Emergency commanders, inspection teams and delivery crews need one six-rotor drone that they can bring to a site in a van. It must carry a closed parcel, send steady day and thermal pictures, and speak to people below. Crews work outdoors in rain, often near the public, so the aircraft must still come down gently after a total loss of power. Two people unload it, make it ready by hand and change its packs between flights.

It must use the packs the crews already own: 12 cells, 44.4 V, 28 Ah, 136 x 118 mm in plan, 247 mm tall, 6.9 kg each. About 200 aircraft a year are wanted. Cost matters as it does for a middle-priced professional tool. Processes and suppliers are open.

| Need | Target or limit |
|---|---|
| Cargo | 10 kg, in a parcel of 330 x 250 x 230 mm |
| Mass with packs, camera, loudspeaker and empty cargo space | 35.6 kg |
| Size ready to fly, propellers apart | 1710 mm across opposite rotors, 870 mm high |
| Floor space when stowed | 800 x 800 mm |
| Peak draw from the packs | 11,350 W |
| Lift in hand with full cargo | 30 % |
| Hover with full cargo, a fifth of the charge left | 15 minutes |
| Camera | endless pan; tilt from 35° up to 105° down; level horizon to 40° of bank |
| Loss of all power | slowed descent at full take-off mass |
| Weather | steady rain |
| Volume | 200 a year |

The designer's answer:

### What each rotor must lift

My piece-by-piece estimate is 38.1 kg before cargo, 2.5 kg over the target. I size everything for that plus 10 kg: 48.1 kg, or 472 N, so 79 N a rotor.

Rotors 810 mm from the centre are also 810 mm from their neighbours. A 762 mm propeller leaves 48 mm between tips. Each is expected to lift 116 N for 4.1 N m at 3900 rpm. Torque follows lift, so full-load hover needs 4.1 x 79/116 = 2.8 N m.

### From 1710 mm to an 800 mm floor

| Choice | Taken | Rejected, and why |
|---|---|---|
| Arm fold | downward, beside the box | Flat: a 606 mm arm laid along the body from a hinge 247 mm out reaches a radius of 654 mm |
| Propeller | two blades on pivots | Rigid: on the folded diagonal arms it spreads over 950 mm |
| Hinge pin | below the tube | Above: thrust would open the joint and load the catch |
| Packs | down through the frame | On the deck at 678 mm: their tops reach 925 mm |
| Camera drive | direct motors | Gears: backlash would show in the picture |

The side arms fold between two struts per leg. The struts' faces are 102 mm apart and the motor pods are 87 mm wide. The side pods then hang only 3.5 mm above the skids.

### A hinge that thrust closes

At the pin, 116 N x 563 mm gives 65 N m. The stop faces meet about 35 mm above the pin, so face and pin each carry 1.9 kN. The 6 mm pin sees about 540 MPa in bending (935 N x 12 mm over 20.9 mm³), which calls for hardened steel; preload and fatigue are still to be added. A sprung hook on top holds the arm up on the ground and wedges out the play.

Disc springs press two friction linings with 1300 N. At a friction of 0.37 and a 4.8 mm mean radius they brake with 4.6 N m. How gently a released arm sinks, also with wet linings, is to be tried.

The 35 x 1 mm arm tube carries 56 N m at its socket's mouth: 63 MPa.

### Torque on each axis

| Axis | Needs | Has |
|---|---|---|
| Rotors | 2.8 N m | 2.9 rated, 4.1 peak, direct |
| Arm folds | 65 N m in flight | stop faces and pin |
| Camera yaw; roll and pitch | 0.04; 0.01 N m per g, estimated | 0.1 rated, 0.3 peak, direct |
| Blade folds | none; they swing out | washer and disc spring |
| Box door | hand | two spring bolts keep it shut |

A blade pulls about 2 kN at full speed, an estimate to be tested. A 2.5 mm metal tang inside the nylon root has to take it: 2000 N over 35 mm² at the eye is 57 MPa before the hole's notch. Fatigue, and creep of the nylon keys, need a long spin test.

### Packs, parcel and legs in one column

Two packs drop into moulded wells and stand in a sheet bay, which also carries the box. Heavy items thus stay near the centre. The box's rear wall drops as a door, leaving about 370 x 263 mm to load through.

In a 3 g landing each strut takes 354 N, 102 mm off line at its socket: about 125 MPa in 18 x 1.5 mm tube.

If one rotor stops, its opposite must stop too. Four rotors lift 464 N, just short of the loaded weight. I therefore buy a parachute rated for 50 kg and hitch it to four lugs round the centre of mass.

### Keeping the picture still

Yaw, roll and pitch share one joint: a 38 mm motor between two thin bearings 17 mm apart. Yaw has a slip ring for endless pan. A brass weight balances the ball. Four silicone dampers totalling 12 N/mm under 1.6 kg give 14 Hz, well below the rotors' 46 to 65 Hz.

### Materials and processes at 200 a year

| Pieces | Material | Process and what it asks |
|---|---|---|
| Centre plates | 7075-T6, 3 mm | laser cut; flat outlines |
| Arm tubes, struts, skids | 7075-T6 tube | sawn, arms drilled; plain ends |
| Hinge roots, sockets, motor mounts | 6061-T6 | milled; rounded inner corners |
| Propeller hubs | 7075-T6 | milled |
| Hinge pins | 420 stainless | turned, hardened, ground |
| Blades, 1200 of each hand | PA6-GF30 | injection moulded; lands where the mould parts |
| Bay, box trays, brackets | 5052-H32 | laser cut, bent; room at the bends |
| Box panels | phenolic laminate, 1.5 mm | routed |
| Body covers | ASA | thermoformed; 3° draft |
| Camera ball, radome, horn | PA12 | powder printed; no tool |
| Camera shafts; housings | 7075-T6; 6061-T6 | turned |

Carbon plates and tubes would be lighter. Aluminium takes threads, pressed pins and clamp screws directly, and I pay for that in mass. To reach 35.6 kg they must be carbon after all, at a higher price: about 3.5 kg x 1.6/2.8 leaves 2.0 kg, before the inserts at pins and clamps and the insulation that keeps wet carbon from corroding the aluminium. The last 1.0 kg, and all that these, the motors and the pack connections add, has to be found in the box and the milled arm pieces.

Motors, controllers, radios, cameras, slip ring, parachute and bearings are bought.

### Current and moving leads

Peak draw is 11,350/44.4 = 256 A, or 43 A a rotor, against 60 A controllers and plugs. Each pack gives 128 A, over its 85 A terminals, which must grow. Full throttle could take 11.8 kW, so the speed controllers report their current and the flight controller holds the six rotors to 11,200 W, which leaves 150 W for the electronics. Each pack feeds one distribution board with three arm outlets, and two links join the boards.

The arm leads pass 20 mm above the hinge pin, so folding draws in 31 mm of cable. They snake inside the tube to give 40 mm. A separate stop line runs from the parachute to all six controllers, past the flight controller.

### Building and servicing it

The lower plate takes hinge roots, bay, horn and power boards, and the upper plate closes the frame. Legs, finished arms and the camera follow. Arm leads are plugged in through two hatches, which the equipment trays then close. Parachute, covers, box and propellers come next, and the packs last. Packs lift out after two thumb screws each.

### Verdict on each target

| Target | Result |
|---|---|
| 10 kg cargo | To be load-tested; motors hover at 2.8 of 2.9 N m |
| Parcel | Met: about 370 x 285 x 263 mm |
| 35.6 kg | Missed: 38.1 kg estimated |
| 1710 and 870 mm | Met: 1707 and 860 mm |
| 800 x 800 mm stowed | Met: about 685 x 675 mm |
| 11,350 W | Not shown yet: 10.0 kW at the shafts needs 90 % drive efficiency, and 85 % gives 11.8 kW, so the flight controller holds the draw to 11,200 W for the rotors and 150 W for the electronics; errors in the current reports must still come off that |
| 30 % lift in hand | Missed on nearly empty packs, else to be tested: 696/472 N gives 47 %; capped, 11.2 kW x 85 % leaves 9.5 kW at the shafts, and 696 x (9.5/10.0)^(2/3) = 673 N gives 43 %. At 36 V the 100 KV motors stay under 3600 rpm: 116 x (3600/3900)² = 99 N a rotor, or 26 %, so they need a faster winding |
| 15 minutes | To be tested: 80 % of 2.49 kWh at 6.6 kW (85 % efficiency) gives 18 |
| Camera movement | Met: endless; 40° up, 120° down; 45° of bank. Steadiness is to be flight-tested |
| Slowed descent | To be drop-tested: 48.1 kg under a 50 kg parachute |
| Rain | To be tested; the motors are open and drain through their pods |
| Middle price | Not costed; quotes are needed before release |
| Crews' own packs | To be confirmed: the wells narrow by 4.7 mm, so straight packs would jam and need wider ones; ears and plugs must match |
| Two people | To be tried: 38.1 kg is 19 kg each |
| Speech to people below | To be tested: 30 W horn against the rotors' noise |
| 200 a year | Suits the processes above; supply to be confirmed, also of routed carbon plates and carbon tubes |

These weak spots stay open. The extra mass uses up nearly all the motors' continuous margin. They need a higher continuous rating, set by a heat run at full load. That may add height and mass but no width, as the folded side pods barely clear the skids. One pack alone would supply about 149 A in loaded hover, at the edge of its 150 A socket and over the 85 A terminals, so losing a pack means landing at once. Socket, terminals and leads must carry that hover on a nearly empty pack: 6.6 kW/36 V = 183 A at 3 V a cell. The crews' packs bring their own pins and fuse, which must be checked for the same current; if they can't carry it, the parachute has to take over. The 3.5 mm over the skids leaves little for a bent leg: longer legs are needed, with 10 mm still free under 870 mm.

The model that follows doesn't have the stronger, faster-wound motors, the pack connections for 183 A, the longer legs or the lighter parts yet, and these hold up its release.

design.py (build123d, millimetres) builds the pieces and their assembly, and ends with product, the parts list, where each made piece names the folder of its shop programs. Its other words: bodies: what moves as one, the first standing still; joins: how the copies of a body hold; joints: a tree, each at 0 in the pose drawn; stops: copies that meet at the end of a range; springs: their two ends; cables: drawn only; order: each copy with the way it comes from, and how far; show: about six seconds of the product at work; carries: the load of its use; yearly: how many are made in a year; spec: the ratings, loads, sizes and flows of such a product; drives: what moves each axis; tools: tool points with their payload; balances: it walks, flies, swims or balances. Part 1 of 4:

FILE: design.py
import functools
import math

from build123d import *


# ---------------------------------------------------------------- layout; the nose points to -y
rotor_radius, arm_z = 810, 655
arm_angles = [60 * k for k in range(6)]
hub_angles = [90, 94, 86, 90, 94, 86]

# ---------------------------------------------------------------- centre frame
plate_t, floor_z, frame_gap = 3, 626, 46
bed_z = floor_z + plate_t
ceiling_z = bed_z + frame_gap
deck_z = ceiling_z + plate_t
plate_arm, plate_flank, plate_corner = 236, 223, 5
notch_x, notch_y = 68, 171  # recess for the parachute
pack_w, pack_d, pack_y, pack_r = 136, 118, 67, 6
pack_play, well_wall, well_play, well_rim, well_top, well_deep = 0.4, 1.8, 0.2, 2.5, 4, 135  # each pack slides in a well that keeps rain out of the frame
pack_draft = 1  # of the pack's case and its well, below the deck
spacer_d, spacer_thread = 9, 10
spacer_spots = [(x, y) for x in (-91, 91) for y in (-112, 112)]
bulkhead_w, bulkhead_t, bulkhead_x, bulkhead_y, bulkhead_web, bulkhead_rim = 168, 12, 30, 164, 2, 4
bulkhead_pockets = [(-52, 28), (0, 44), (52, 28)]  # middle and width
chute_bolts, trigger_x, trigger_d = [(x, z) for x in (-75, 75) for z in (-13, 13)], 12, 8
bridle_spots = [(x, y) for x in (-79, 79) for y in (-112, 112)]  # round the centre of mass, so the aircraft hangs level
bridle_t, bridle_l, bridle_h, bridle_eye, bridle_z, bridle_bolt, bridle_thread, bridle_r = 10, 34, 20, 9, 10.5, 11, 10, 6
deck_windows = [(142, 0, 60, 192), (136, 0, 48, 232), (181, 0, 34, 56)]  # a hatch over each power board, with cable ways round its tray
unit_x, hatch_w, hatch_l, hatch_t, hatch_notch = 142, 80, 192, 2, (176, 56)
hatch_bolts = [(unit_x + x, y) for x in (-35, 35) for y in (-88, 88)]
access_window = (0, -172, 56, 36)  # over the flight controller
floor_ports, port_d = [(158, -22), (158, 22), (-158, -22), (158, -52)], 14  # leads to the terminal and the horn
floor_vents = [(x, y, 36, 6) for x in (-135, 135) for y in (-124, 112, 124)]

# ---------------------------------------------------------------- arm hinge; x = 0 is the stop face, z = 0 the tube's axis
hinge_radius = 254
root_l, root_w, root_top, root_bottom = 48, 46, ceiling_z - arm_z, bed_z - arm_z
root_bolts = [(x, y) for x in (-42, -25) for y in (-17, 17)]
root_thread, cover_bolt, cover_thread = 9, (-34, 0), 9.5
root_window = (-30, -2, 28, 12)  # middle, length and height
root_dowels, dowel_d, dowel_l = [(-33.5, y) for y in (-17, 17)], 3, 8
pivot_x, pivot_z, pin_d, heel_r = -7, -19, 6, 8
tongue_w, tongue_r, bush_d, bush_l = 24, 6.7, 8, 10
# Disc springs pull the pin's shoulder on a pressure plate with 1300 N, and two linings brake the fold with 4.6 N m: the arm sinks gently and stays folded.
lining_d, lining_t, pressure_t, pressure_r, pressure_play = 13, 1, 1.5, 6.3, 0.1
fold_disc_d, fold_disc_bore, fold_disc_t, fold_disc_h, fold_discs = 12, 5.2, 0.6, 0.7, 3  # nested, as fitted
lining_face = tongue_w / 2 + lining_t
pin_shoulder = lining_face + pressure_t
fork_from, fork_to, fork_l, fork_top, fork_r = -lining_face, pin_shoulder + 0.5, 17, -11.5, 3.5
duct_d, duct_z, duct_mouth, harness_d = 22, 1, 1, 11  # cable way and the leads' sleeve
catch_t, catch_w, catch_top = 4, 20, 26.5
block_l, block_w, block_top, block_r = 29, 44, 21, 8
socket_l, socket_d, tube_stop, socket_peg = 75, 41, 12, 21
lug_w, lug_bottom, lug_blend, lug_gap, keel_z = 16, -30.5, 5.2, (44, 63), -23
clamp_bolts = [(38, -25.5), (69, -25.5)]
slit_w, slit_saw, slit_x, slit_top = 1.6, 63, 45, -15
latch_x, latch_z, latch_w, latch_pin_d, latch_pin_l, latch_open = 14, 25.5, 14, 3, 24, 18
ear_l, ear_t, ear_top, ear_play = 10, 5, 30, 0.2
heel_play, latch_hole, ear_hole = 0.6, latch_pin_d + 0.04, latch_pin_d - 0.02
beak_r, beak_drop, beak_lean, beak_ramp = 1.5, 2.5, 15, 38  # the hook's nose wedges on the catch at 7 degrees
latch_bridge, latch_back, latch_heel = 2.6, 6, block_top + heel_play - latch_z
spring_x, spring_d, spring_wire, spring_seat, spring_l, spring_free = 23, 8, 0.9, 19.5, 9.5, 12.8
pin_head, pin_thread, pin_end, pin_play, pin_slot = 8, 5, 33, 0.03, (1, 1.5)
bush_grip = 0.03  # the bushes' oversize
lead_in = 0.5

# ---------------------------------------------------------------- arm tube and motor pod; x = 0 is the rotor's axis
tube_d, tube_wall, bond_gap = 35, 1, 0.1
pod_d, pod_top, pod_rim, pod_roof, pod_wall = 87, 13, -9, 4, 2.5
sleeve_d, sleeve_from, sleeve_to, tube_end, sleeve_peg = 40, -99, -61, -65, -84
peg_hole, peg_seat, peg_flat = 3.1, 6.5, 19.7  # two M3 screws at each end of the tube set the rotor upright
neck_w, neck_top, neck_bottom, neck_blend, pod_eye = 26, 10, -19, 6, 20
neck_duct, neck_duct_z = (20, 14), -1  # passes an XT60 plug
neck_from = sleeve_to + neck_blend
tube_l = rotor_radius + tube_end - hinge_radius - tube_stop
lid_t, lid_edge, lid_circle, lid_boss, lid_thread, lid_play, lid_sink = 3, 1.5, 76, 5, 8, 0.3, 6.72  # ISO 10642 countersinks
lamp_x, lamp_d, lamp_h, lamp_shank = -52.5, 16, 7, 8
motor_h, motor_circle = 35, 40  # 8320 class outrunner, four M4
clip_groove, clip_slot, clip_z, clip_t, clip_b, clip_lug = 11.5, 1.1, 0.9, 1, 1.8, 3.3  # DIN 471 12 x 1 on the motor's shaft
phase_x, phase_pitch, phase_slot = -31, 7, (10, 22, 3.5)  # passes the motor's MR60 plug
esc_from, esc_step, esc_to, esc_w, esc_h, esc_bolts = -12, 22, 34, 36, 9, [(10, -12), (10, 12)]
esc_power, esc_signal, phase_plug = 6, -11, (14, 20, 7.6)
phase_z = pod_rim + esc_h + 0.4 + phase_plug[2] / 2
pod_drain = (0, -30, 0)  # lets out the rain that comes through the motor

# ---------------------------------------------------------------- 30 inch folding propeller; z = 0 is the motor's top
hub_d, hub_foot, hub_bed, hub_h, hub_bar, hub_end, hub_plate_t = 34, 7, 10.4, 21.6, 23.4, 9.5, 3
hub_circle, hub_pilot, post_x, post_d = 23, 8, 28, 7.9
blade_z, blade_root, blade_lug, blade_swing = 16.5, 9, 16, 91.4
tang_t, tang_r, tang_reach, tang_tip, tang_keys, key_d = 2.5, 13, 31, 7, (14, 22, 30), 5  # a metal tang, moulded in and keyed through its holes, takes the blade's pull
gate_flat = 0.6  # keeps the gate's vestige within the root's round, clear of the hub
eye_bore, eye_d, eye_grip, eye_head = 8, 12, 0.04, 17  # bronze bush, pressed into the tang
disc_d, disc_bore, disc_t, disc_h = 16, 8.2, 0.4, hub_h - blade_z - blade_root / 2  # DIN 2093 C16 as fitted, pressing with 140 N
blade_rows = [(14, blade_lug, 2 * blade_lug, 0, blade_root, 0, 0), (22, 16, 33, 0.5, 5.8, 1.2, -0.3), (42, 17, 41, 7, 3.2, 3.2, -1), (64, 19.5, 56, 18, 1.2, 4.6, 0),
              (88, 21, 63, 21, 0.9, 4.4, 0), (126, 20.5, 61, 18, 0.9, 3.8, 0.5), (176, 18, 53, 14.5, 0.9, 3.2, 1.5),
              (226, 15, 44, 12, 0.9, 2.6, 3), (276, 11.5, 34, 11, 0.9, 2, 4), (316, 8, 25, 10, 0.9, 1.4, 5),
              (341, 4, 17, 9.5, 0.9, 0.9, 5.5), (353, -1, 8, 9.5, 0.9, 0.5, 6)]

# ---------------------------------------------------------------- covers; z = 0 is the frame's underside
cover_wall, cover_round, cover_draft = 2, 6, 3
cover_arm, cover_flank, cover_inner, cover_deck = 242, 229, 86, 58
hump_top, hump_in, hump_out, hump_y, hump_slope = 103, 111, 162, 85, 29
cover_vent, arm_notch, cover_gate, nose_gate = 54.6, 51, 103, -224
cover_post, notch_top = (136, 0), ceiling_z - floor_z + 0.5
breather_xs, breather_y, breather_hole = (141, 181), 118, 5  # two vent plugs in each hump's front slope
nose_w, nose_back, nose_front, nose_top, nose_crest, nose_brow, nose_bevel = 130, -130, -316, 63, -205, 34, 20
wing_w, wing_front, pilot_notch, pilot_top = 170, -231, 34, 31
nose_posts = [(-42, -195), (42, -195), (0, -143)]
radome_at, radome_w, radome_top, radome_r, radome_wall, radome_play = (146, 48), 72, 129, 16, 1.6, 0.3
seal_t, seal_squeeze = 1, 0.2  # sealing washers and adhesive foam as fitted
nose_thinning = 0.2  # forming draws the nose's sheet thinner, so its screws go deeper
radome_bolts, radome_port = [(122, 26), (152, 74)], (138, 48)
gasket_t, gasket_from, gasket_to, gasket_l, gasket_notch = 4, 87.5, 101, 404, 9  # foam under the covers' open edges
nose_gasket = (85, -131.5, -215, 8)  # half width, back, front and breadth

# ---------------------------------------------------------------- antennas
mast_x, mast_y, mast_hole = 218, 46, 19
sma_d, sma_pitch, sma_hole, sma_stud, sma_nut_t = 6.35, 0.706, 6.5, 12, 2.4  # SMA bulkhead, 1/4-36 UNS
whip_top, stub_top, rod_top, drop_end = 860, 744, 792, 515
rod_spots = [(-55, 145), (55, 145)]
drop_spots = [(x, y) for x in (-226, 226) for y in (-37, 37)]

track, leg_lean = 620, 10.5
leg_y = 60  # two struts a side, with room for a folded arm between them
strut_d, strut_wall, skid_d, skid_wall, skid_l = 18, 1.5, 16, 2, 524
sleeve_od, sleeve_l, sleeve_tip, sleeve_round = 36, 118, 5, 11
skid_z = sleeve_od / 2
leg_x = track / 2 - (floor_z - skid_z) * math.tan(math.radians(leg_lean))
leg_l = (floor_z - skid_z) / math.cos(math.radians(leg_lean))
shoe_d, shoe_t, shoe_boss, shoe_l, shoe_stop, shoe_bore, shoe_circle = 44, 12, 23, 56, 10, 12, 33
tee_w, tee_l, tee_top, tee_spigot = 22, 20, 13, 28
spigot_d, spigot_l, spigot_hole, spigot_seat = 6.9, 4.5, 7, 2  # each leg spacer passes the lower plate and locates the leg

# ---------------------------------------------------------------- cargo box and battery bay
box_w, box_d, box_bottom, box_top = 390, 300, 164, 476
angle_w, angle_t, panel_t, sheet_t = 35, 2, 1.5, 1.5
rivet_in, rivet_d = 17, 5
RIVET_PLAY = 0.1
rivet_hole = rivet_d + RIVET_PLAY
rivet_rows = [27 + 53.5 * k for k in range(5)] + [282]
tray_w, tray_d = box_w - 2 * (angle_t + panel_t), box_d - 2 * (angle_t + panel_t)
tray_deep, tray_lip, tray_relief, side_rivets = 42, 20, 3.5, (-50, 30, 105)
# The rear wall is a door that drops on two strap hinges; two spring bolts in the lid keep it shut
tray_back, sill_h, apron_w, apron_h, door_play = 143, 15, 300, 34, 0.5
door_notch, door_x = (92, 24), box_w / 2 + door_play - rivet_in  # the notch passes the parachute's foot
knuckle_y, knuckle_z, knuckle_d, leaf_w, leaf_rivets = tray_d / 2 + 2, box_bottom - 2 - sheet_t, 6.6, 20, (108, 130)
door_open = 120
bolt_y, bolt_d, bolt_lift, bolt_hole, bolt_case = 131, 6, 6, 9.5, 9.5
keeper_top, keeper_from, keeper_crest, keeper_ramp, keeper_slope = box_top - 4, box_bottom + rivet_rows[-2] - 10, 124, 9, 30
lid_bolts = [(x, y) for x in (-70, 70) for y in (-100, 100)]
beam_w, beam_l, beam_rivet, drain_d = 20, 374, 160, 11  # two channels carry the lid; their screws go in through the floor's drains
bay_w, bay_d, bay_flange, bay_return = 162, 266, 20, 18
bay_h = floor_z - box_top
bay_rivets, bay_rivet_in = (28, 122), 10
rail_t, rail_from, rail_l = 3, 83, 250  # clamps the bay's flange to the frame
pad_w, pad_l, pad_x, pad_t, pad_squeeze = 20, 106, 52, 6, 1.5  # the packs are screwed down on these
pack_bottom, pack_shoulder, pack_top, grip_deep = box_top + sheet_t + pad_t - pad_squeeze, 714, 729, 32
plug_x, plug_y, plug_w, plug_pitch, plug_bolt, plug_h, plug_gap = 80, 35, 14, 18, 24, 16, 1
plug_pin, plug_reach, plug_contact, plug_boss, plug_float, plug_recess = 6, 12, 7.5, 11, 0.5, 3
ear_y, pack_post = 78, 22

# ---------------------------------------------------------------- parachute, terminal, radar and horn
chute_y, chute_d, chute_can, chute_foot, chute_spigot = 238, 130, 114, 76, 12
chute_levels = (455, 495, 638, 690, 717)  # foot, can, collar, cap, top
terminal_x, terminal_y, terminal_w, terminal_l, terminal_h, terminal_foot = 126, -10, 74, 240, 82, 8
terminal_bolts = [(x, y) for x in (118, 152) for y in (-100, 90)]
radar_y, radar_w, radar_h, radar_t, radar_drop, radar_bolt = -112, 44, 28, 14, 42, 14
bracket_t, hanger_flange, hanger_edge, hanger_window = 2, 22, 8, (-6, 19, 18, 9)
horn_at, horn_tilt, horn_d, horn_l, horn_throat, horn_wall = (-136, -150, 532), 25, 100, 74, 50, 2
driver_d, driver_l, driver_pivot, driver_circle, stirrup_w, stirrup_bolt = 62, 46, 97, 38, 30, 16
stirrup_y = horn_at[1] + driver_pivot * math.cos(math.radians(horn_tilt))
stirrup_h = floor_z - horn_at[2] - driver_pivot * math.sin(math.radians(horn_tilt))

# ---------------------------------------------------------------- gimbal; the origin is the ball's centre
gimbal_y, gimbal_z, gimbal_yaw, gimbal_pitch = -255, 514, 5, 10
ball_ahead = 24  # of the yaw axis, to balance the arm and the roll joint behind it
ball_r, ball_side, ball_face, ball_wall = 72, 55, -60, 1.8
window_d, window_z, window_y, window_t = 48, 29, -45.5, 2
camera_y, camera_bosses = -30, [(x, z) for x in (-36, 36) for z in (-30, 30)]
camera_bolts, lens_d = [(x, z) for x in (-14, 14) for z in (-45, 45)], 32
axis_d, axis_l, axis_front, pitch_front, idler_l = 48, 30, 84.5, 53, 12
bearing_bore, bearing_d, bearing_w, bearing_lip, lip_d = 12, 21, 5, 1.5, 18.5  # 6801
bearing_seat, journal_d = bearing_d + 0.03, bearing_bore + 0.01  # outer rings set with retaining compound, inner rings pressed on m5
stator_d, stator_l, stator_z, board_d, board_z = 38, 11, 7, 39, 26.5  # frameless 38 mm motor between the bearings
rotor_l, lock_d, lock_t, lock_pitch, idler_float = 12, 15, 2.5, 0.5, 0.5
rear_bearing = bearing_lip + bearing_w + rotor_l
front_circle, back_circle, front_thread, back_thread = 40, 43.5, 4.8, 7.5
flange_d, flange_t, flange_gap, flange_circle, shoulder_d, shaft_bore = 30, 4, 0.5, 22, 14.5, 8
shaft_l, idler_shaft_l, joint_port, sleeve_pilot = rear_bearing + bearing_w + lock_t, bearing_lip + bearing_w + 1, 10, 2.5
liner_l = 16  # lines the leads' way through the yoke and the idler shaft
cradle_l, cradle_play = 4, 0.2  # the ball's halves close round the housings
trim_at, trim_y, trim_d, trim_l, trim_edge, trim_bore, trim_floor = (-33, 0), 52, 26, 24, 3, 7, 2.5  # brass, balances the pitch motor and the lenses
flange_face = axis_front - flange_gap - flange_t
yoke_h, yoke_t, yoke_in, yoke_back, yoke_tip = 34, 5, pitch_front + flange_gap + flange_t, 74, 12
yoke_inner = [(yoke_in, 50), (25, yoke_back)]
yoke_outer = [(yoke_in + yoke_t, 52.5), (24, flange_face + 1)]
yoke_groove = [(0, 77), (-24.5, 77), (-60, 51), (-60, 0)]  # floor of the cable groove
crook_t, crook_back = 5, axis_front + axis_l
crook_inner = [(ball_ahead + 16, yoke_back), (crook_back, 32)]
crook_outer = [(ball_ahead + 19, axis_front - flange_gap), (crook_back + crook_t, 35.5)]
crook_groove = [(ball_ahead, 77), (ball_ahead + 17, 77), (117, 33.5), (117, 0)]
groove_w, groove_saw, inner_round, outer_round = 3, 30, 6.5, 8
cap_gap, cap_bolt, cap_seat = 1, 13.5, 66
roll_range, pitch_down, pitch_up = 45, -120, 40
stop_d, stop_l, stop_circle, stop_lug, stop_lug_h, stop_lead = 3, 8, 54, 5, 2, 11  # stops 2 degrees past each range keep the leads from winding up
roll_stop_drop = 13  # degrees
collar_d, collar_from, collar_to, collar_bevel, collar_boss, slip_d = 70, 102, 110, 4, 52, 12.5
damper_d, damper_h, damper_spots = 16, 14, [(x, y) for x in (-42, 42) for y in (-27, 27)]  # 12 N/mm under 1.6 kg: 14 Hz, against rotors at 46 to 65 Hz
shelf_w, shelf_back, shelf_front, shelf_side, shelf_hole = 112, -180, -311, 18, 58
shelf_bolts = [(x, y) for x in (-42, 42) for y in (-190, -212)]
pilot_z, pilot_bolt, pilot_tab, pilot_high, pilot_hole = 17, 11, 40, 26, 10.5
collar_top = bed_z + bracket_t + damper_h - gimbal_z
yaw_port, yaw_port_d, yaw_grommet = (0, 13), 9.5, 6
slip_z, slip_l = crook_back + 1.5, 11

# ---------------------------------------------------------------- electronics
board_t, board_corner, standoff_h = 1.6, 3, 6
pdb_x, pdb_w, pdb_l, pdb_t = 111, 80, 140, 2
pdb_bolts = [(-35.5, -65), (-35.5, 65), (35.5, -40), (35.5, 40)]
pdb_ports = [(10, -70, -90), (40, 0, 0), (10, 70, 90)]  # XT60 sockets: mouth and heading
stud_x, stud_w, stud_h, stud_pitch, stud_hole, lug_t, lug_l = 8, 10, 7, 4.435, 1.85, 1.5, 16  # M5 screw terminals with nine pins, and ring lugs
pdb_studs = [(stud_x, y) for y in (plug_y - plug_pitch / 2, plug_y + plug_pitch / 2, 9, -9)]  # plus and minus of the pack, then of the links
pdb_signals = [(30, -62), (33, 22), (30, 62)]
pdb_uplink, pdb_stop, pdb_aux = (22, -43), (8, -43), (33, -23)
xt_w, xt_l, xt_h, xt_pitch, xt_pins = 16, 17, 8.4, 7.2, 14.8  # XT60PW
avionics_at, avionics_w, avionics_l = (unit_x, -54), 56, 84
avionics_bolts = [(x, y) for x in (-23, 23) for y in (-37, 37)]
avionics_ports = {"feed": (8, 35), "gimbal": (-8, -35), "yaw": (8, -35), "horn": (-14, -14), "radio": (23, -20), "terminal": (23, 0), "chute": (23, 20),
                  "fc": (-20, 10), "right stop": (3, -13), "left stop": (-2, 2)}
converter_at, radio_at, rtk_at, case_bolt = (unit_x, 52), (-unit_x, -52), (-unit_x, 50), 20
hatch_z = deck_z + hatch_t
fc_at, fc_size, fc_pad = (0, -156), (76, 42, 20), 3

PITCH = {2: 0.4, 2.5: 0.45, 3: 0.5, 4: 0.7, 5: 0.8, 6: 1}
CLEAR = {2: 2.4, 2.5: 2.9, 3: 3.4, 4: 4.5, 5: 5.5}
CLINCH = {4: (5.4, 7.9), 5: (6.4, 8.7)}  # hole and body of self-clinching nuts
DOWN = (Align.CENTER, Align.CENTER, Align.MAX)
UP = (Align.CENTER, Align.CENTER, Align.MIN)


# ================================================================ features
def polar(r, angle):
    return r * math.cos(math.radians(angle)), r * math.sin(math.radians(angle))


def circle_of(d, count=4, first=45):
    return [polar(d / 2, first + 360 * k / count) for k in range(count)]


def turned_by(point, angle):
    return tuple(Vector(*point).rotate(Axis.Z, angle))[:2]


def both_sides(points):
    return [*points, *[(-x, -y) for x, y in points]]


def level(z):
    return Plane.XY.offset(z)


def holes(points, way, d, depth, mode=Mode.SUBTRACT):
    """Flat-ended holes that start at the points and run along way."""
    with Locations(*[Plane(origin=p, z_dir=way) for p in points]):
        Cylinder(d / 2, depth, align=UP, mode=mode)


def pegs(points, way, d, length):
    holes(points, way, d, length, Mode.ADD)


def tapped(points, way, d, depth):
    """Blind threads, drilled three pitches deeper."""
    holes(points, way, d, depth)
    holes(points, way, d - PITCH[d], depth + 3 * PITCH[d])


def sunk(points, way, d, mouth):
    """90 degree countersinks and lead-ins."""
    with Locations(*[Plane(origin=p, z_dir=way) for p in points]):
        Cone(mouth / 2, d / 2, (mouth - d) / 2, align=UP, mode=Mode.SUBTRACT)


def at_z(points, z):
    return [(x, y, z) for x, y in points]


def at_y(points, y):
    return [(x, y, z) for x, z in points]


def at_x(points, x):
    return [(x, y, z) for y, z in points]


def outline(points, plane=Plane.XY, rounds=()):
    """A polygon on the plane; rounds lists (corner, radius)."""
    with BuildSketch(plane) as sketch:
        with BuildLine():
            Polyline(*points, close=True)
        make_face()
        for corner, r in rounds:
            fillet(sketch.vertices().sort_by_distance((*corner, 0))[0], r)
    return sketch.sketch


def spun(points):
    """Revolves a half section of (radius, z) about z."""
    revolve(outline(points, Plane.XZ), Axis.Z)


def strip(middle, t, plane):
    """The section of sheet bent along a middle line, with an inside radius of one thickness."""
    with BuildSketch(plane) as sketch:
        with BuildLine():
            FilletPolyline(*middle, radius=1.5 * t)
        trace(line_width=t)
    return sketch.sketch


def slab(w, l, r, z, h, at=(0, 0), mode=Mode.ADD):
    """A block with round upright corners."""
    with BuildSketch(level(z)) as sketch:
        with Locations(at):
            RectangleRounded(w, l, r)
    extrude(sketch.sketch, h, mode=mode)


def pipe(d, wall, length):
    with BuildPart() as tube:
        with BuildSketch():
            Circle(d / 2)
            Circle(d / 2 - wall, mode=Mode.SUBTRACT)
        extrude(amount=length)
    return tube.part


# ================================================================ centre frame
frame_bolts = [turned_by((hinge_radius + x, y), a) for a in arm_angles for x, y in root_bolts]
shoe_bolts = circle_of(shoe_circle, 3, 0)
leg_bolts = [turned_by((leg_x + x, side * leg_y + y), a) for a in (0, 180) for side in (-1, 1) for x, y in shoe_bolts]
bulkhead_bolts = [(x, bulkhead_y) for x in (-bulkhead_x, bulkhead_x)]
cover_bolts = [turned_by((hinge_radius + cover_bolt[0], cover_bolt[1]), a) for a in (-60, 60)]
mast_spots = [(x, y) for y in (-mast_y, mast_y) for x in (-mast_x, mast_x)]
pdb_spots = both_sides([(pdb_x + x, y) for x, y in pdb_bolts])
avionics_spots = [(avionics_at[0] + x, avionics_at[1] + y) for x, y in avionics_bolts]
case_spots = [(x, y + s * case_bolt) for x, y in (converter_at, radio_at, rtk_at) for s in (-1, 1)]
stirrup_spots = [(horn_at[0] + s * stirrup_bolt, stirrup_y) for s in (-1, 1)]
plug_bolts = both_sides([(plug_x, plug_y + s * plug_bolt) for s in (-1, 1)])
plug_leads = both_sides([(plug_x, plug_y + s * plug_pitch / 2) for s in (-1, 1)])
pack_posts = both_sides([(s * plug_x, ear_y) for s in (-1, 1)])
bridle_bolts = [(x, y + s * bridle_bolt) for x, y in bridle_spots for s in (-1, 1)]
frame_dowels = [turned_by((hinge_radius + x, y), a) for a in arm_angles for x, y in root_dowels]
lower_holes = {CLEAR[3]: pdb_spots, sma_hole: drop_spots, port_d: floor_ports, dowel_d: frame_dowels, spigot_hole: leg_bolts,
               CLEAR[4]: frame_bolts + spacer_spots + bulkhead_bolts + shelf_bolts + terminal_bolts + stirrup_spots}
upper_holes = {CLEAR[3]: both_sides(cover_bolts) + nose_posts + plug_bolts, 3: both_sides(hatch_bolts),
               CLEAR[4]: frame_bolts + leg_bolts + spacer_spots + pack_posts + bulkhead_bolts, CLEAR[5]: bridle_bolts, sma_hole: mast_spots + rod_spots,
               plug_boss + 0.5: plug_leads}


def round_pack(by):
    """Width, depth and corner radius of an outline that stands off a pack."""
    return pack_w + 2 * by, pack_d + 2 * by, pack_r + by


def below_deck(by, z, depth, mode=Mode.ADD):
    """An outline that stands off a pack, and narrows with it from z downward."""
    with BuildSketch(Plane((0, 0, z), (1, 0, 0), (0, 0, -1))) as sketch:
        RectangleRounded(*round_pack(by))
    extrude(sketch.sketch, depth, taper=pack_draft, mode=mode)


def centre_plate(top, drilled, windows):
    narrower = (deck_z - top) * math.tan(math.radians(pack_draft))
    with BuildPart() as plate:
        with BuildSketch() as plan:
            RegularPolygon(plate_arm, 6, major_radius=False, rotation=30)
            RegularPolygon(plate_flank, 6, major_radius=False, mode=Mode.INTERSECT)
            with Locations((0, notch_y)):
                Rectangle(2 * notch_x, plate_arm, align=(Align.CENTER, Align.MIN), mode=Mode.SUBTRACT)
            fillet(plan.vertices(), plate_corner)
            with Locations((0, -pack_y), (0, pack_y)):
                RectangleRounded(*round_pack(pack_play + well_wall + well_play - narrower), mode=Mode.SUBTRACT)
            for x, y, w, l in windows:
                with Locations((x, y)):
                    RectangleRounded(w, l, min(w, l, 12) * 0.45, mode=Mode.SUBTRACT)
        extrude(amount=plate_t)
        for d, spots in drilled.items():
            holes(at_z(spots, 0), (0, 0, 1), d, plate_t)
    return plate.part


def make_lower_plate():
    return centre_plate(bed_z, lower_holes, floor_vents)


def make_upper_plate():
    return centre_plate(deck_z, upper_holes, [(s * x, y, w, l) for s in (-1, 1) for x, y, w, l in deck_windows] + [access_window])


def make_frame_spacer():
    with BuildPart() as spacer:
        Cylinder(spacer_d / 2, frame_gap, align=UP)
        chamfer(spacer.edges().filter_by(GeomType.CIRCLE), lead_in)
        tapped([(0, 0, 0)], (0, 0, 1), 4, spacer_thread)
        tapped([(0, 0, frame_gap)], (0, 0, -1), 4, spacer_thread)
    return spacer.part


def make_leg_spacer():
    r, bore = spacer_d / 2, CLEAR[4] / 2
    with BuildPart() as spacer:
        spun([(bore, -spigot_l), (spigot_d / 2 - 0.3, -spigot_l), (spigot_d / 2, 0.3 - spigot_l), (spigot_d / 2, 0), (r, 0), (r, frame_gap), (bore, frame_gap)])
    return spacer.part


def make_equipment_tray():
    """One pattern takes the avionics board and the converter on the right, the receiver and the radio on the left."""
    with BuildPart() as tray:
        slab(hatch_w, hatch_l, 4, 0, hatch_t, (unit_x, 0))
        slab(20, hatch_notch[1], 3, 0, hatch_t, (hatch_notch[0] + 10, 0), Mode.SUBTRACT)
        holes(at_z(hatch_bolts + avionics_spots + case_spots[:2] + [(-x, -y) for x, y in case_spots[4:]] + [cover_post], 0), (0, 0, 1), CLEAR[3], hatch_t)
    return tray.part


def make_pack_well():
    """z = 0 lies on the deck."""
    with BuildPart() as well:
        slab(*round_pack(pack_play + well_wall + well_rim), 0, well_top)
        chamfer(well.edges().group_by(Axis.Z)[-1], 1)
        slab(*round_pack(pack_play), 0, well_top, mode=Mode.SUBTRACT)
        chamfer(well.faces().sort_by(Axis.Z)[-1].inner_wires()[0].edges(), well_rim)
        below_deck(pack_play + well_wall, 0, well_deep)
        below_deck(pack_play, 0, well_deep, Mode.SUBTRACT)
    return well.part


def make_bridle_lug():
    with BuildPart() as lug:
        side = [(-bridle_l / 2, 0), (bridle_l / 2, 0), (bridle_l / 2, bridle_h), (-bridle_l / 2, bridle_h)]
        extrude(outline(side, Plane.YZ, [(corner, bridle_r) for corner in side[2:]]), bridle_t / 2, both=True)
        holes([(-bridle_t / 2, 0, bridle_z)], (1, 0, 0), bridle_eye, bridle_t)
        for s in (-1, 1):
            sunk([(s * bridle_t / 2, 0, bridle_z)], (-s, 0, 0), bridle_eye, bridle_eye + 2)
        tapped([(0, s * bridle_bolt, 0) for s in (-1, 1)], (0, 0, 1), 5, bridle_thread)
    return lug.part


def make_tail_bulkhead():
    """y = 0 is the face that carries the parachute."""
    with BuildPart() as bulkhead:
        Box(bulkhead_w, bulkhead_t, frame_gap, align=(Align.CENTER, Align.MAX, Align.CENTER))
        with BuildSketch(Plane.XZ.offset(bulkhead_t)):
            for x, w in bulkhead_pockets:
                with Locations((x, 0)):
                    RectangleRounded(w, frame_gap - 2 * bulkhead_rim, 6)
        extrude(amount=bulkhead_web - bulkhead_t, mode=Mode.SUBTRACT)
        holes(at_y(chute_bolts, 0), (0, -1, 0), 4, bulkhead_t)
        holes([(trigger_x, 0, 0)], (0, -1, 0), trigger_d, bulkhead_t)
        edge = [(x, y - notch_y) for x, y in bulkhead_bolts]
        tapped(at_z(edge, frame_gap / 2), (0, 0, -1), 4, root_thread)
        tapped(at_z(edge, -frame_gap / 2), (0, 0, 1), 4, root_thread)
    return bulkhead.part


# ================================================================ arm
def make_hinge_root():
    with BuildPart() as root:
        extrude(outline([(-root_l, root_bottom), (0, root_bottom), (0, root_top), (-root_l, root_top)], Plane.XZ, [((0, root_bottom), heel_r)]), root_w / 2, both=True)
        with Locations((0, 0, root_top)):
            Box(catch_t, catch_w, catch_top - root_top, align=(Align.MAX, Align.CENTER, Align.MIN))
        slab(2 * fork_l, fork_to - fork_from, fork_r, root_bottom, fork_top - root_bottom, (0, (fork_from + fork_to) / 2), Mode.SUBTRACT)
        with BuildSketch(Plane.XZ):
            with Locations(root_window[:2]):
                SlotOverall(*root_window[2:])
        extrude(amount=root_w, both=True, mode=Mode.SUBTRACT)
        holes([(0, 0, duct_z)], (-1, 0, 0), duct_d, root_l)
        sunk([(0, 0, duct_z)], (-1, 0, 0), duct_d, duct_d + 2 * duct_mouth)
        holes([(pivot_x, root_w / 2, pivot_z)], (0, -1, 0), pin_d, root_w)
        holes([(pivot_x, root_w / 2, pivot_z)], (0, -1, 0), pin_head, root_w / 2)
        sunk([(pivot_x, root_w / 2, pivot_z)], (0, -1, 0), pin_head, pin_head + 2 * lead_in)
        holes(at_z(root_dowels, root_bottom), (0, 0, 1), dowel_d, dowel_l - plate_t + 1)
        tapped(at_z(root_bolts, root_top), (0, 0, -1), 4, root_thread)
        tapped(at_z(root_bolts, root_bottom), (0, 0, 1), 4, root_thread)
        holes([(*cover_bolt, root_top)], (0, 0, -1), 3, cover_thread)
    return root.part


def make_arm_socket():
    with BuildPart() as socket:
        with BuildSketch(Plane.YZ):
            with Locations((0, (block_top + root_bottom) / 2)):
                RectangleRounded(block_w, block_top - root_bottom, block_r)
        extrude(amount=block_l)
        with BuildSketch(Plane.YZ.offset(block_l)) as section:
            Circle(socket_d / 2)
            Rectangle(lug_w, -lug_bottom, align=(Align.CENTER, Align.MAX))
            fillet([v for v in section.vertices() if lug_bottom + 1 < v.Y < -1], lug_blend)
        extrude(amount=socket_l - block_l)
        with BuildSketch(Plane.XZ):
            with Locations((sum(lug_gap) / 2, keel_z - 10)):
                RectangleRounded(lug_gap[1] - lug_gap[0], 20, 5.5)
        extrude(amount=lug_w, both=True, mode=Mode.SUBTRACT)
        with BuildSketch(Plane.XZ):
            with Locations((pivot_x, pivot_z)):
                Circle(tongue_r)
                Rectangle(-pivot_x, 2 * tongue_r, align=(Align.MIN, Align.CENTER))
        extrude(amount=tongue_w / 2, both=True)
        for side in (-1, 1):
            slab(ear_l, ear_t, 1.5, block_top, ear_top - block_top, (latch_x, side * (latch_w / 2 + ear_play + ear_t / 2)))
        holes([(socket_l, 0, 0)], (-1, 0, 0), tube_d + bond_gap, socket_l - tube_stop)
        sunk([(socket_l, 0, 0)], (-1, 0, 0), tube_d + bond_gap, tube_d + bond_gap + 2 * lead_in)
        holes([(0, 0, duct_z)], (1, 0, 0), duct_d, tube_stop)
        holes([(pivot_x, tongue_w / 2, pivot_z)], (0, -1, 0), bush_d, tongue_w)
        holes([(latch_x, block_w / 2, latch_z)], (0, -1, 0), ear_hole, block_w)
        holes([(socket_peg, block_w / 2, 0)], (0, -1, 0), 3, block_w)
        holes([(spring_x, 0, block_top)], (0, 0, -1), spring_d + 0.5, block_top - spring_seat)
        holes(at_y(clamp_bolts, 0), (0, 1, 0), CLEAR[4], lug_w / 2)
        holes(at_y(clamp_bolts, 0), (0, -1, 0), 4, lug_w / 2)
        with BuildSketch(Plane.XZ):
            with Locations((slit_x + socket_l / 2, slit_top - slit_saw / 2)):
                SlotCenterToCenter(socket_l, slit_saw)
        extrude(amount=slit_w / 2, both=True, mode=Mode.SUBTRACT)
    return socket.part


def make_fold_latch():
    """A hook with a thumb tail, about its pin. The spring drives its round nose down the catch until the stop faces are tight; the wedge locks itself.
    While the arm hangs, the heel rests on the socket and keeps the ramp where it rides over the catch."""
    bridge, heel, half = latch_bridge, latch_heel, (beak_ramp - beak_lean) / 2
    x, z = polar(beak_r / math.sin(math.radians(half)), beak_lean + half - 90)
    tip = (x - latch_x - catch_t - beak_r, z - beak_drop)
    throat, brow = ((tip[0] - (top - tip[1]) * math.tan(math.radians(lean)), top) for top, lean in ((bridge, beak_lean), (latch_back, beak_ramp)))
    side = [throat, tip, brow, (12, latch_back), (29, 7.5), (29, 4.2), (12.5, 1), (5.5, 0), (2, heel), (-9.5, heel), (-11, bridge)]
    rounds = [(throat, 2.1), (tip, beak_r), (brow, 0.6), (side[3], 20), (side[4], 1), (side[7], 3), (side[8], 3), (side[9], 1), (side[10], 2.5)]
    with BuildPart() as latch:
        extrude(outline(side, Plane.XZ, rounds), latch_w / 2, both=True)
        holes([(0, latch_w / 2, 0)], (0, -1, 0), latch_hole, latch_w)
        holes([(spring_x - latch_x, 0, spring_seat + spring_l - latch_z)], (0, 0, -1), spring_d + 0.5, 8)
    return latch.part


def make_latch_spring():
    return pipe(spring_d, spring_wire, spring_l)


pin_r, head_r, thread_r, pin_neck = (pin_d - pin_play) / 2, (pin_head - pin_play) / 2, pin_thread / 2, root_w / 2 - 1.5
pin_profile = [(thread_r - lead_in, pin_end), (thread_r, pin_end - lead_in), (thread_r, pin_neck + lead_in), (pin_r, pin_neck), (pin_r, -pin_shoulder),
               (head_r, -pin_shoulder), (head_r, -root_w / 2)]


def make_hinge_pin():
    """z = 0 lies in the middle of the tongue."""
    with BuildPart() as pin:
        spun([(0, pin_end), *pin_profile, (0, -root_w / 2)])
        with Locations((0, 0, -root_w / 2)):
            Box(pin_head, *pin_slot, align=UP, mode=Mode.SUBTRACT)
    return pin.part


def make_pressure_plate():
    """Its straight edge bears on the roof of the fork, so it can't turn."""
    with BuildPart() as plate:
        with BuildSketch() as plan:
            Circle(pressure_r)
            Rectangle(2 * pressure_r, fork_top - pivot_z - pressure_play, align=(Align.CENTER, Align.MIN))
            fillet(plan.vertices().group_by(Axis.Y)[-1], 0.5)
            Circle(pin_d / 2 + pressure_play, mode=Mode.SUBTRACT)
        extrude(amount=pressure_t)
    return plate.part


tube_pegs = [socket_peg - tube_stop, tube_l + sleeve_peg - tube_end]


def make_arm_tube():
    with BuildPart() as tube:
        add(pipe(tube_d, tube_wall, tube_l))
        holes([(0, -tube_d / 2, z) for z in tube_pegs], (0, 1, 0), peg_hole, tube_d)
    return tube.part


def pod_room(z):
    with BuildSketch(level(z)) as room:
        Circle(pod_d / 2 - pod_wall)
        with Locations(*circle_of(lid_circle)):
            Circle(lid_boss, mode=Mode.SUBTRACT)
        fillet([v for v in room.vertices() if abs(v.Y) > 10 and math.hypot(v.X, v.Y) < pod_d / 2 - pod_wall + 0.01], 5.5)
    return room.sketch


def make_motor_mount():
    with BuildPart() as mount:
        pegs([(sleeve_from, 0, 0)], (1, 0, 0), sleeve_d, neck_from - sleeve_from)
        for z, grow in ((neck_top, 1), (neck_bottom, -1)):
            with Locations((sleeve_to, 0, z + grow * sleeve_d / 2)):
                Box(sleeve_d, 2 * sleeve_d, sleeve_d, align=(Align.MIN, Align.CENTER, Align.CENTER), mode=Mode.SUBTRACT)
        for side in (-1, 1):
            slab(sleeve_d, sleeve_d, neck_blend, -sleeve_d, 2 * sleeve_d, (sleeve_to + sleeve_d / 2, side * (neck_w + sleeve_d) / 2), Mode.SUBTRACT)
        with BuildSketch(level(neck_bottom)):
            Rectangle(-neck_from, neck_w, align=(Align.MAX, Align.CENTER))
            Circle(pod_d / 2 + lid_play, mode=Mode.SUBTRACT)
        extrude(amount=pod_rim - neck_bottom)
        with BuildSketch(level(pod_rim)) as plan:
            Circle(pod_d / 2)
            Rectangle(-neck_from, neck_w, align=(Align.MAX, Align.CENTER))
            fillet([v for v in plan.vertices() if neck_from + 1 < v.X < 0], neck_blend)
        extrude(amount=neck_top - pod_rim)
        pegs([(0, 0, pod_rim)], (0, 0, 1), pod_d, pod_top - pod_rim)
        extrude(pod_room(pod_rim), pod_top - pod_roof - pod_rim, mode=Mode.SUBTRACT)
        holes([(sleeve_from, 0, 0)], (1, 0, 0), tube_d + bond_gap, tube_end - sleeve_from)
        sunk([(sleeve_from, 0, 0)], (1, 0, 0), tube_d + bond_gap, tube_d + bond_gap + 2 * lead_in)
        with BuildSketch(Plane.YZ.offset(tube_end)):
            with Locations((0, neck_duct_z)):
                SlotOverall(*neck_duct)
        extrude(amount=-tube_end - pod_d / 4, mode=Mode.SUBTRACT)
        holes([(sleeve_peg, -sleeve_d / 2, 0)], (0, 1, 0), 3, sleeve_d)
        for side in (-1, 1):
            holes([(sleeve_peg, side * peg_flat, 0)], (0, side, 0), peg_seat, 1)
        holes([(lamp_x, 0, neck_bottom)], (0, 0, 1), lamp_shank + bond_gap, -neck_bottom)
        holes(at_z(circle_of(motor_circle), pod_top), (0, 0, -1), CLEAR[4], pod_roof)
        slab(*phase_slot, pod_top - pod_roof, pod_roof, (phase_x, 0), Mode.SUBTRACT)
        holes([(0, 0, pod_top)], (0, 0, -1), pod_eye, pod_roof)
        tapped(at_z(circle_of(lid_circle), pod_rim), (0, 0, 1), 3, lid_thread)
    return mount.part


def make_pod_lid():
    """The speed controller's heat sink; z = 0 is its outer face."""
    with BuildPart() as lid:
        spun([(0, 0), (pod_d / 2 - lid_edge, 0), (pod_d / 2, lid_edge), (pod_d / 2, lid_t), (0, lid_t)])
        spots = at_z(circle_of(lid_circle) + esc_bolts, 0)
        holes([*spots, pod_drain], (0, 0, 1), CLEAR[3], lid_t)
        sunk(spots, (0, 0, 1), CLEAR[3], lid_sink)
    return lid.part


# ================================================================ propeller
posts = [(-post_x, 0), (post_x, 0)]


def hub_plan(z):
    lean = math.degrees(math.acos((hub_d / 2 - hub_end) / post_x))
    (ax, ay), (bx, by) = polar(hub_d / 2, lean), polar(hub_end, lean)
    with BuildSketch(level(z)) as plan:
        Circle(hub_d / 2)
        with Locations(*posts):
            Circle(hub_end)
        for s in (-1, 1):
            Polygon(*[(s * x, s * y) for x, y in ((ax, -ay), (post_x + bx, -by), (post_x + bx, by), (ax, ay))], align=None)
    return plan.sketch


def make_propeller_hub():
    with BuildPart() as hub:
        extrude(hub_plan(hub_foot), hub_bed - hub_foot)
        with BuildSketch(level(hub_bed)):
            Circle(hub_d / 2)
            Rectangle(hub_bar, hub_d, mode=Mode.INTERSECT)
        extrude(amount=hub_h - hub_bed)
        Cylinder(hub_d / 2, hub_foot, align=UP)
        pegs(at_z(posts, hub_bed), (0, 0, 1), post_d, hub_h - hub_bed)
        holes([(0, 0, 0)], (0, 0, 1), hub_pilot, hub_h)
        sunk([(0, 0, 0)], (0, 0, 1), hub_pilot, hub_pilot + 2 * lead_in)
        holes(at_z(circle_of(hub_circle), 0), (0, 0, 1), CLEAR[3], hub_h)
        holes(at_z(posts, hub_foot), (0, 0, 1), 4, hub_h - hub_foot)
    return hub.part


def make_hub_plate():
    with BuildPart() as plate:
        extrude(hub_plan(0), hub_plate_t)
        holes(at_z(circle_of(hub_circle), 0), (0, 0, 1), CLEAR[3], hub_plate_t)
        holes(at_z(posts, 0), (0, 0, 1), CLEAR[4], hub_plate_t)
    return plate.part


def blade_section(x, lead, chord, twist, land, bulge, rise):
    """A cambered aerofoil with a small upright land on each edge, where the mould parts."""
    spots, fullness = (0, 0.06, 0.17, 0.33, 0.55, 0.78, 1), (0, 0.5, 0.85, 1, 0.83, 0.47, 0)
    slope = math.tan(math.radians(twist))
    back, face = ([Vector(x, lead - u * chord, rise + (lead - u * chord) * slope + way * land / 2 + share * bulge * f) for u, f in zip(spots, fullness)]
                  for way, share in ((1, 0.85), (-1, -0.15)))
    return Face(Wire([Edge.make_spline(back, parameters=list(spots)), Edge.make_line(back[-1], face[-1]),
                      Edge.make_spline(face, parameters=list(spots)), Edge.make_line(face[0], back[0])]))


eye_r = (eye_d + eye_grip) / 2
eye_side = [(eye_r, -blade_root / 2), (eye_r, tang_t / 2), (eye_head / 2, tang_t / 2), (eye_head / 2, blade_root / 2)]


def make_blade_bush():
    with BuildPart() as bush:
        spun([(eye_bore / 2, -blade_root / 2), *eye_side, (eye_bore / 2, blade_root / 2)])
    return bush.part


def make_blade_tang():
    """z = 0 is its underside."""
    lean = math.degrees(math.acos((tang_r - tang_tip) / tang_reach))
    (ax, ay), (bx, by) = polar(tang_r, lean), polar(tang_tip, lean)
    with BuildPart() as tang:
        with BuildSketch():
            Circle(tang_r)
            with Locations((tang_reach, 0)):
                Circle(tang_tip)
            Polygon((ax, -ay), (tang_reach + bx, -by), (tang_reach + bx, by), (ax, ay), align=None)
        extrude(amount=tang_t)
        holes([(0, 0, 0)], (0, 0, 1), eye_d, tang_t)
        holes([(x, 0, 0) for x in tang_keys], (0, 0, 1), key_d, tang_t)
    return tang.part


def blade_core():
    """The room that the tang, the bush and the mould's pin take in a blade."""
    with BuildPart() as core:
        spun([(0, -blade_root / 2), *eye_side, (0, blade_root / 2)])
        with Locations((0, 0, -tang_t / 2)):
            add(make_blade_tang())
    return core.part


@functools.cache
def make_ccw_blade():
    with BuildPart() as blade:
        loft([blade_section(*row) for row in blade_rows])
        with BuildSketch(level(-blade_root / 2)):
            Circle(blade_lug)
            Rectangle(blade_lug - gate_flat, 2 * blade_lug, align=(Align.MAX, Align.CENTER), mode=Mode.INTERSECT)
            Rectangle(blade_rows[0][0], 2 * blade_lug, align=(Align.MIN, Align.CENTER))
        extrude(amount=blade_root)
        add(blade_core(), mode=Mode.SUBTRACT)
    return blade.part


def make_cw_blade():
    with BuildPart() as blade:
        add(make_ccw_blade())
        mirror(about=Plane.XZ, mode=Mode.REPLACE)
    return blade.part


# ================================================================ covers
def wall_facet(point, heading):
    return point, (*polar(1, heading), math.tan(math.radians(cover_draft)))


def faceted(facets):
    """A block cut back by each facet (point, outward normal), less the radius of its edges."""
    with BuildPart() as block:
        Box(800, 800, 300)
        for point, normal in facets:
            split(bisect_by=Plane(origin=point, z_dir=normal).offset(-cover_round), keep=Keep.BOTTOM)
    return block.part


def skin(blocks, inset):
    with BuildPart() as body:
        for facets in blocks:
            add(faceted(facets))
        offset(amount=cover_round - inset, kind=Kind.ARC)
    return body.part


@functools.cache
def hump_body(inset):
    skirt = [wall_facet((*polar(r, a), 0), a) for a, r in ((0, cover_arm), (60, cover_arm), (-60, cover_arm), (30, cover_flank), (-30, cover_flank))]
    skirt.append(wall_facet((cover_inner, 0, 0), 180))
    hump = [((0, 0, hump_top), (0, 0, 1)), ((hump_out, 0, hump_top), (*polar(1, 90 - hump_slope)[:1], 0, polar(1, hump_slope)[0])),
            ((hump_in, 0, hump_top), (-1, 0, 1)), ((0, hump_y, hump_top), (0, 1, 1)), ((0, -hump_y, hump_top), (0, -1, 1))]
    return skin([skirt + [((0, 0, cover_deck), (0, 0, 1))], skirt + hump], inset)


def cover_holes(radome):
    screws = cover_bolts + [cover_post] + (radome_bolts if radome else [])
    return {CLEAR[3]: screws, mast_hole: [(mast_x, -mast_y), (mast_x, mast_y)], **({8: [radome_port]} if radome else {})}


def breathers(side):
    """Points on the slope that faces side along y, and its outward normal."""
    return [(x, side * breather_y, hump_top + hump_y - breather_y) for x in breather_xs], Vector(0, side, 1).normalized()


def hump_cover(radome):
    spots, normal = breathers(-1 if radome else 1)
    with BuildPart() as cover:
        add(hump_body(0))
        add(hump_body(cover_wall), mode=Mode.SUBTRACT)
        holes(spots, -normal, breather_hole, cover_wall + 1)
        split(bisect_by=Plane.XY)
        with PolarLocations(cover_arm, 3, -60, 180):
            Box(24, arm_notch, 2 * notch_top, mode=Mode.SUBTRACT)
        Box(2 * cover_gate, 2 * cover_arm, 2 * cover_vent, mode=Mode.SUBTRACT)
        for d, spots in cover_holes(radome).items():
            holes(at_z(spots, hump_top + 1), (0, 0, -1), d, hump_top - cover_vent)
    return cover.part


def make_right_cover():
    return hump_cover(True)


def make_left_cover():
    return hump_cover(False)


@functools.cache
def nose_body(inset):
    back = wall_facet((0, nose_back, 0), 90)
    wings = [back, wall_facet((0, wing_front, 0), -90), wall_facet((wing_w / 2, 0, 0), 0), wall_facet((-wing_w / 2, 0, 0), 180), ((0, 0, cover_deck), (0, 0, 1))]
    beak = [back, wall_facet((0, nose_front, 0), -90), ((0, 0, nose_top), (0, 0, 1)), ((0, nose_crest, nose_top), (0, nose_brow - nose_top, nose_crest - nose_front))]
    for s, heading in ((1, 0), (-1, 180)):
        beak += [wall_facet((s * nose_w / 2, 0, 0), heading), wall_facet((s * nose_w / 2, nose_front + nose_bevel, 0), heading - s * 45)]
    return skin([wings, beak], inset)


def make_nose_cover():
    with BuildPart() as nose:
        add(nose_body(0))
        add(nose_body(cover_wall), mode=Mode.SUBTRACT)
        split(bisect_by=level(plate_t))
        with Locations((0, nose_gate, 0)):
            Box(2 * wing_w, -nose_gate, 2 * cover_vent, align=(Align.CENTER, Align.MIN, Align.CENTER), mode=Mode.SUBTRACT)
        with Locations((0, nose_front, 0)):
            Box(pilot_notch, 12, 2 * pilot_top, mode=Mode.SUBTRACT)
        holes(at_z(nose_posts, nose_top + 1), (0, 0, -1), CLEAR[3], 6)
    return nose.part


gasket_outline = [(gasket_from, -gasket_l / 2), (gasket_to, -gasket_l / 2), (gasket_to, gasket_l / 2), (gasket_from, gasket_l / 2)]
for x, y in sorted((p for p in spacer_spots + frame_bolts if gasket_from < p[0] < gasket_to and abs(p[1]) < gasket_l / 2), key=lambda p: -p[1]):
    gasket_outline += [(gasket_from, y + gasket_notch / 2), (x + gasket_notch / 2, y + gasket_notch / 2), (x + gasket_notch / 2, y - gasket_notch / 2), (gasket_from, y - gasket_notch / 2)]


def make_cover_gasket():
    with BuildPart() as gasket:
        extrude(outline(gasket_outline), gasket_t, dir=(0, 0, 1))
    return gasket.part


def nose_gasket_outline():
    side, back, front, breadth = nose_gasket
    half = [(side, back), (side, front), (side - breadth, front), (side - breadth, back - breadth)]
    return half + [(-x, y) for x, y in half[::-1]]


def make_nose_gasket():
    with BuildPart() as gasket:
        extrude(outline(nose_gasket_outline()), gasket_t, dir=(0, 0, 1))
    return gasket.part

def make_radome():
    """Covers the satellite antenna; its skirt follows the hump."""
    foot = hump_top - 16

    def dome(inset):
        with BuildPart() as body:
            with BuildSketch(level(foot - inset)):
                with Locations(radome_at):
                    RectangleRounded(radome_w + 4 - 2 * inset, radome_w + 4 - 2 * inset, radome_r - inset)
            extrude(amount=radome_top - foot, taper=6)
            fillet(body.edges().group_by(Axis.Z)[-1], 7 - inset)
        return body.part

    with BuildPart() as radome:
        add(dome(0))
        add(dome(radome_wall), mode=Mode.SUBTRACT)
        add(hump_body(-radome_play), mode=Mode.SUBTRACT)
        pegs(at_z(radome_bolts, hump_top + seal_t), (0, 0, 1), 6.5, radome_top - hump_top - seal_t - 1)
        holes(at_z(radome_bolts, hump_top), (0, 0, 1), 2.3, 10)
    return radome.part


# ================================================================ landing gear
shoe_face = Plane.XY.rotated((0, leg_lean, 0))


def make_leg_socket():
    """Along its strut; the top is cut to the leg's lean."""
    bore = (strut_d + bond_gap) / 2
    with BuildPart() as socket:
        spun([(shoe_bore / 2, shoe_t / 2), (shoe_d / 2, shoe_t / 2), (shoe_d / 2, -shoe_t), (shoe_boss / 2, -shoe_t), (shoe_boss / 2, lead_in - shoe_l),
              (shoe_boss / 2 - lead_in, -shoe_l), (bore + lead_in, -shoe_l), (bore, lead_in - shoe_l), (bore, -shoe_stop), (shoe_bore / 2, -shoe_stop)])
        split(bisect_by=shoe_face, keep=Keep.BOTTOM)
        holes([shoe_face.from_local_coords(p) for p in shoe_bolts], -shoe_face.z_dir, 4, shoe_t + 2.5)
        holes([shoe_face.from_local_coords(p) for p in shoe_bolts], -shoe_face.z_dir, spigot_hole + 0.1, spigot_seat)
    return socket.part


def make_leg_strut():
    return pipe(strut_d, strut_wall, leg_l - shoe_stop - tee_top)


def make_skid():
    return pipe(skid_d, skid_wall, skid_l)


def make_skid_tee():
    with BuildPart() as tee:
        with BuildSketch(Plane.XZ):
            Circle(tee_w / 2)
            Rectangle(tee_w, tee_top, align=(Align.CENTER, Align.MIN))
            Circle((skid_d + bond_gap) / 2, mode=Mode.SUBTRACT)
        extrude(amount=tee_l / 2, both=True)
        pegs([(0, 0, tee_top)], (0, 0, 1), strut_d - 2 * strut_wall - bond_gap, tee_spigot)
        chamfer(tee.edges().group_by(Axis.Z)[-1], lead_in)
    return tee.part


def make_skid_sleeve():
    """z = 0 is its mouth."""
    with BuildPart() as sleeve:
        Cylinder(sleeve_od / 2, sleeve_l, align=UP)
        fillet(sleeve.edges().group_by(Axis.Z)[-1], sleeve_round)
        fillet(sleeve.edges().group_by(Axis.Z)[0], sleeve_round - 3)
        holes([(0, 0, 0)], (0, 0, 1), skid_d + bond_gap, sleeve_l - sleeve_tip)
    return sleeve.part


# ================================================================ cargo box and battery bay
box_h = box_top - box_bottom


def u_line(w, h, t):
    """Middle line of a U that is w wide and h high outside, standing on z = 0."""
    return [(-(w - t) / 2, h), (-(w - t) / 2, t / 2), ((w - t) / 2, t / 2), ((w - t) / 2, h)]


def corner_angle(flanges):
    """Holes in the flange along x, in that along y, or in both."""
    with BuildPart() as angle:
        extrude(outline([(0, 0), (angle_w, 0), (angle_w, angle_t), (angle_t, angle_t), (angle_t, angle_w), (0, angle_w)]), box_h)
        for spots, along in angle_holes(flanges):
            holes(spots, along, rivet_hole, angle_t)
    return angle.part


def angle_holes(flanges):
    drilled = {"x": ([(rivet_in, 0, z) for z in rivet_rows], (0, 1, 0)), "y": ([(0, rivet_in, z) for z in rivet_rows], (1, 0, 0))}
    return [drilled[flange] for flange in flanges]


def make_box_angle():
    return corner_angle("xy")


def make_right_door_angle():
    return corner_angle("x")


def make_left_door_angle():
    return corner_angle("y")


end_holes, door_holes = ([(s * x, z) for s in (-1, 1) for z in rivet_rows] for x in (box_w / 2 - rivet_in, door_x))
side_columns = [rivet_in - box_d / 2, *side_rivets]
side_holes = [(side_columns[0], z) for z in rivet_rows] + [(y, z) for y in side_rivets for z in (rivet_rows[0], rivet_rows[-1])]


def box_panel(width, rivets):
    with BuildPart() as panel:
        with BuildSketch():
            RectangleRounded(width, box_h, 1.5, align=(Align.CENTER, Align.MIN))
            with Locations(*rivets):
                Circle(rivet_hole / 2, mode=Mode.SUBTRACT)
        extrude(amount=panel_t)
    return panel.part


def make_box_end_panel():
    return box_panel(tray_w + 2, end_holes)


def make_box_side_panel():
    return box_panel(tray_d - 1, side_holes)


def make_box_door():
    with BuildPart() as door:
        add(box_panel(tray_w + 2, door_holes))
        slab(door_notch[0], 2 * door_notch[1], 6, 0, panel_t, (0, box_h), Mode.SUBTRACT)
    return door.part


def tray(front_h, back_h, back_w, row):
    """Its outer face lies on z = 0, and the door's side is +y."""
    t, front = sheet_t, -tray_d / 2
    with BuildPart() as pan:
        extrude(strip(u_line(tray_w, tray_deep, t), t, Plane.XZ.offset(-front - tray_relief)), tray_back - front - 2 * tray_relief, dir=(0, 1, 0))
        extrude(strip([(0, t / 2), (front + t / 2, t / 2), (front + t / 2, front_h)], t, Plane.YZ), tray_w / 2 - tray_relief, both=True)
        extrude(strip([(0, t / 2), (tray_back - t / 2, t / 2), (tray_back - t / 2, back_h)], t, Plane.YZ), back_w / 2, both=True)
        holes([(-tray_w / 2, y, row) for y in side_columns], (1, 0, 0), rivet_hole, tray_w)
    return pan.part


sill_w = tray_w - 2 * tray_relief
leaf_spots = [(s * door_x, y) for s in (-1, 1) for y in leaf_rivets]
beam_spots = [(s * beam_rivet, y) for x, y in lid_bolts[:2] for s in (-1, 1)]
bolt_spots = [(s * door_x, bolt_y) for s in (-1, 1)]
floor_holes = {rivet_hole: leaf_spots, drain_d: lid_bolts}
lid_holes = {CLEAR[5]: lid_bolts, 3 + RIVET_PLAY: beam_spots, bolt_hole: bolt_spots}


def make_box_floor():
    with BuildPart() as floor:
        add(tray(tray_deep, sill_h, sill_w, rivet_rows[0]))
        holes([(s * (box_w / 2 - rivet_in), -tray_d / 2, rivet_rows[0]) for s in (-1, 1)], (0, 1, 0), rivet_hole, sheet_t)
        for d, spots in floor_holes.items():
            holes(at_z(spots, 0), (0, 0, 1), d, sheet_t)
    return floor.part


def make_box_lid():
    with BuildPart() as lid:
        add(tray(tray_lip, apron_h, apron_w, box_h - rivet_rows[-1]))
        for d, spots in lid_holes.items():
            holes(at_z(spots, 0), (0, 0, 1), d, sheet_t)
    return lid.part


beam_holes = {CLEAR[5]: [(x, 0) for x, y in lid_bolts[::2]], 3 + RIVET_PLAY: [(x, 0) for x, y in beam_spots[:2]]}
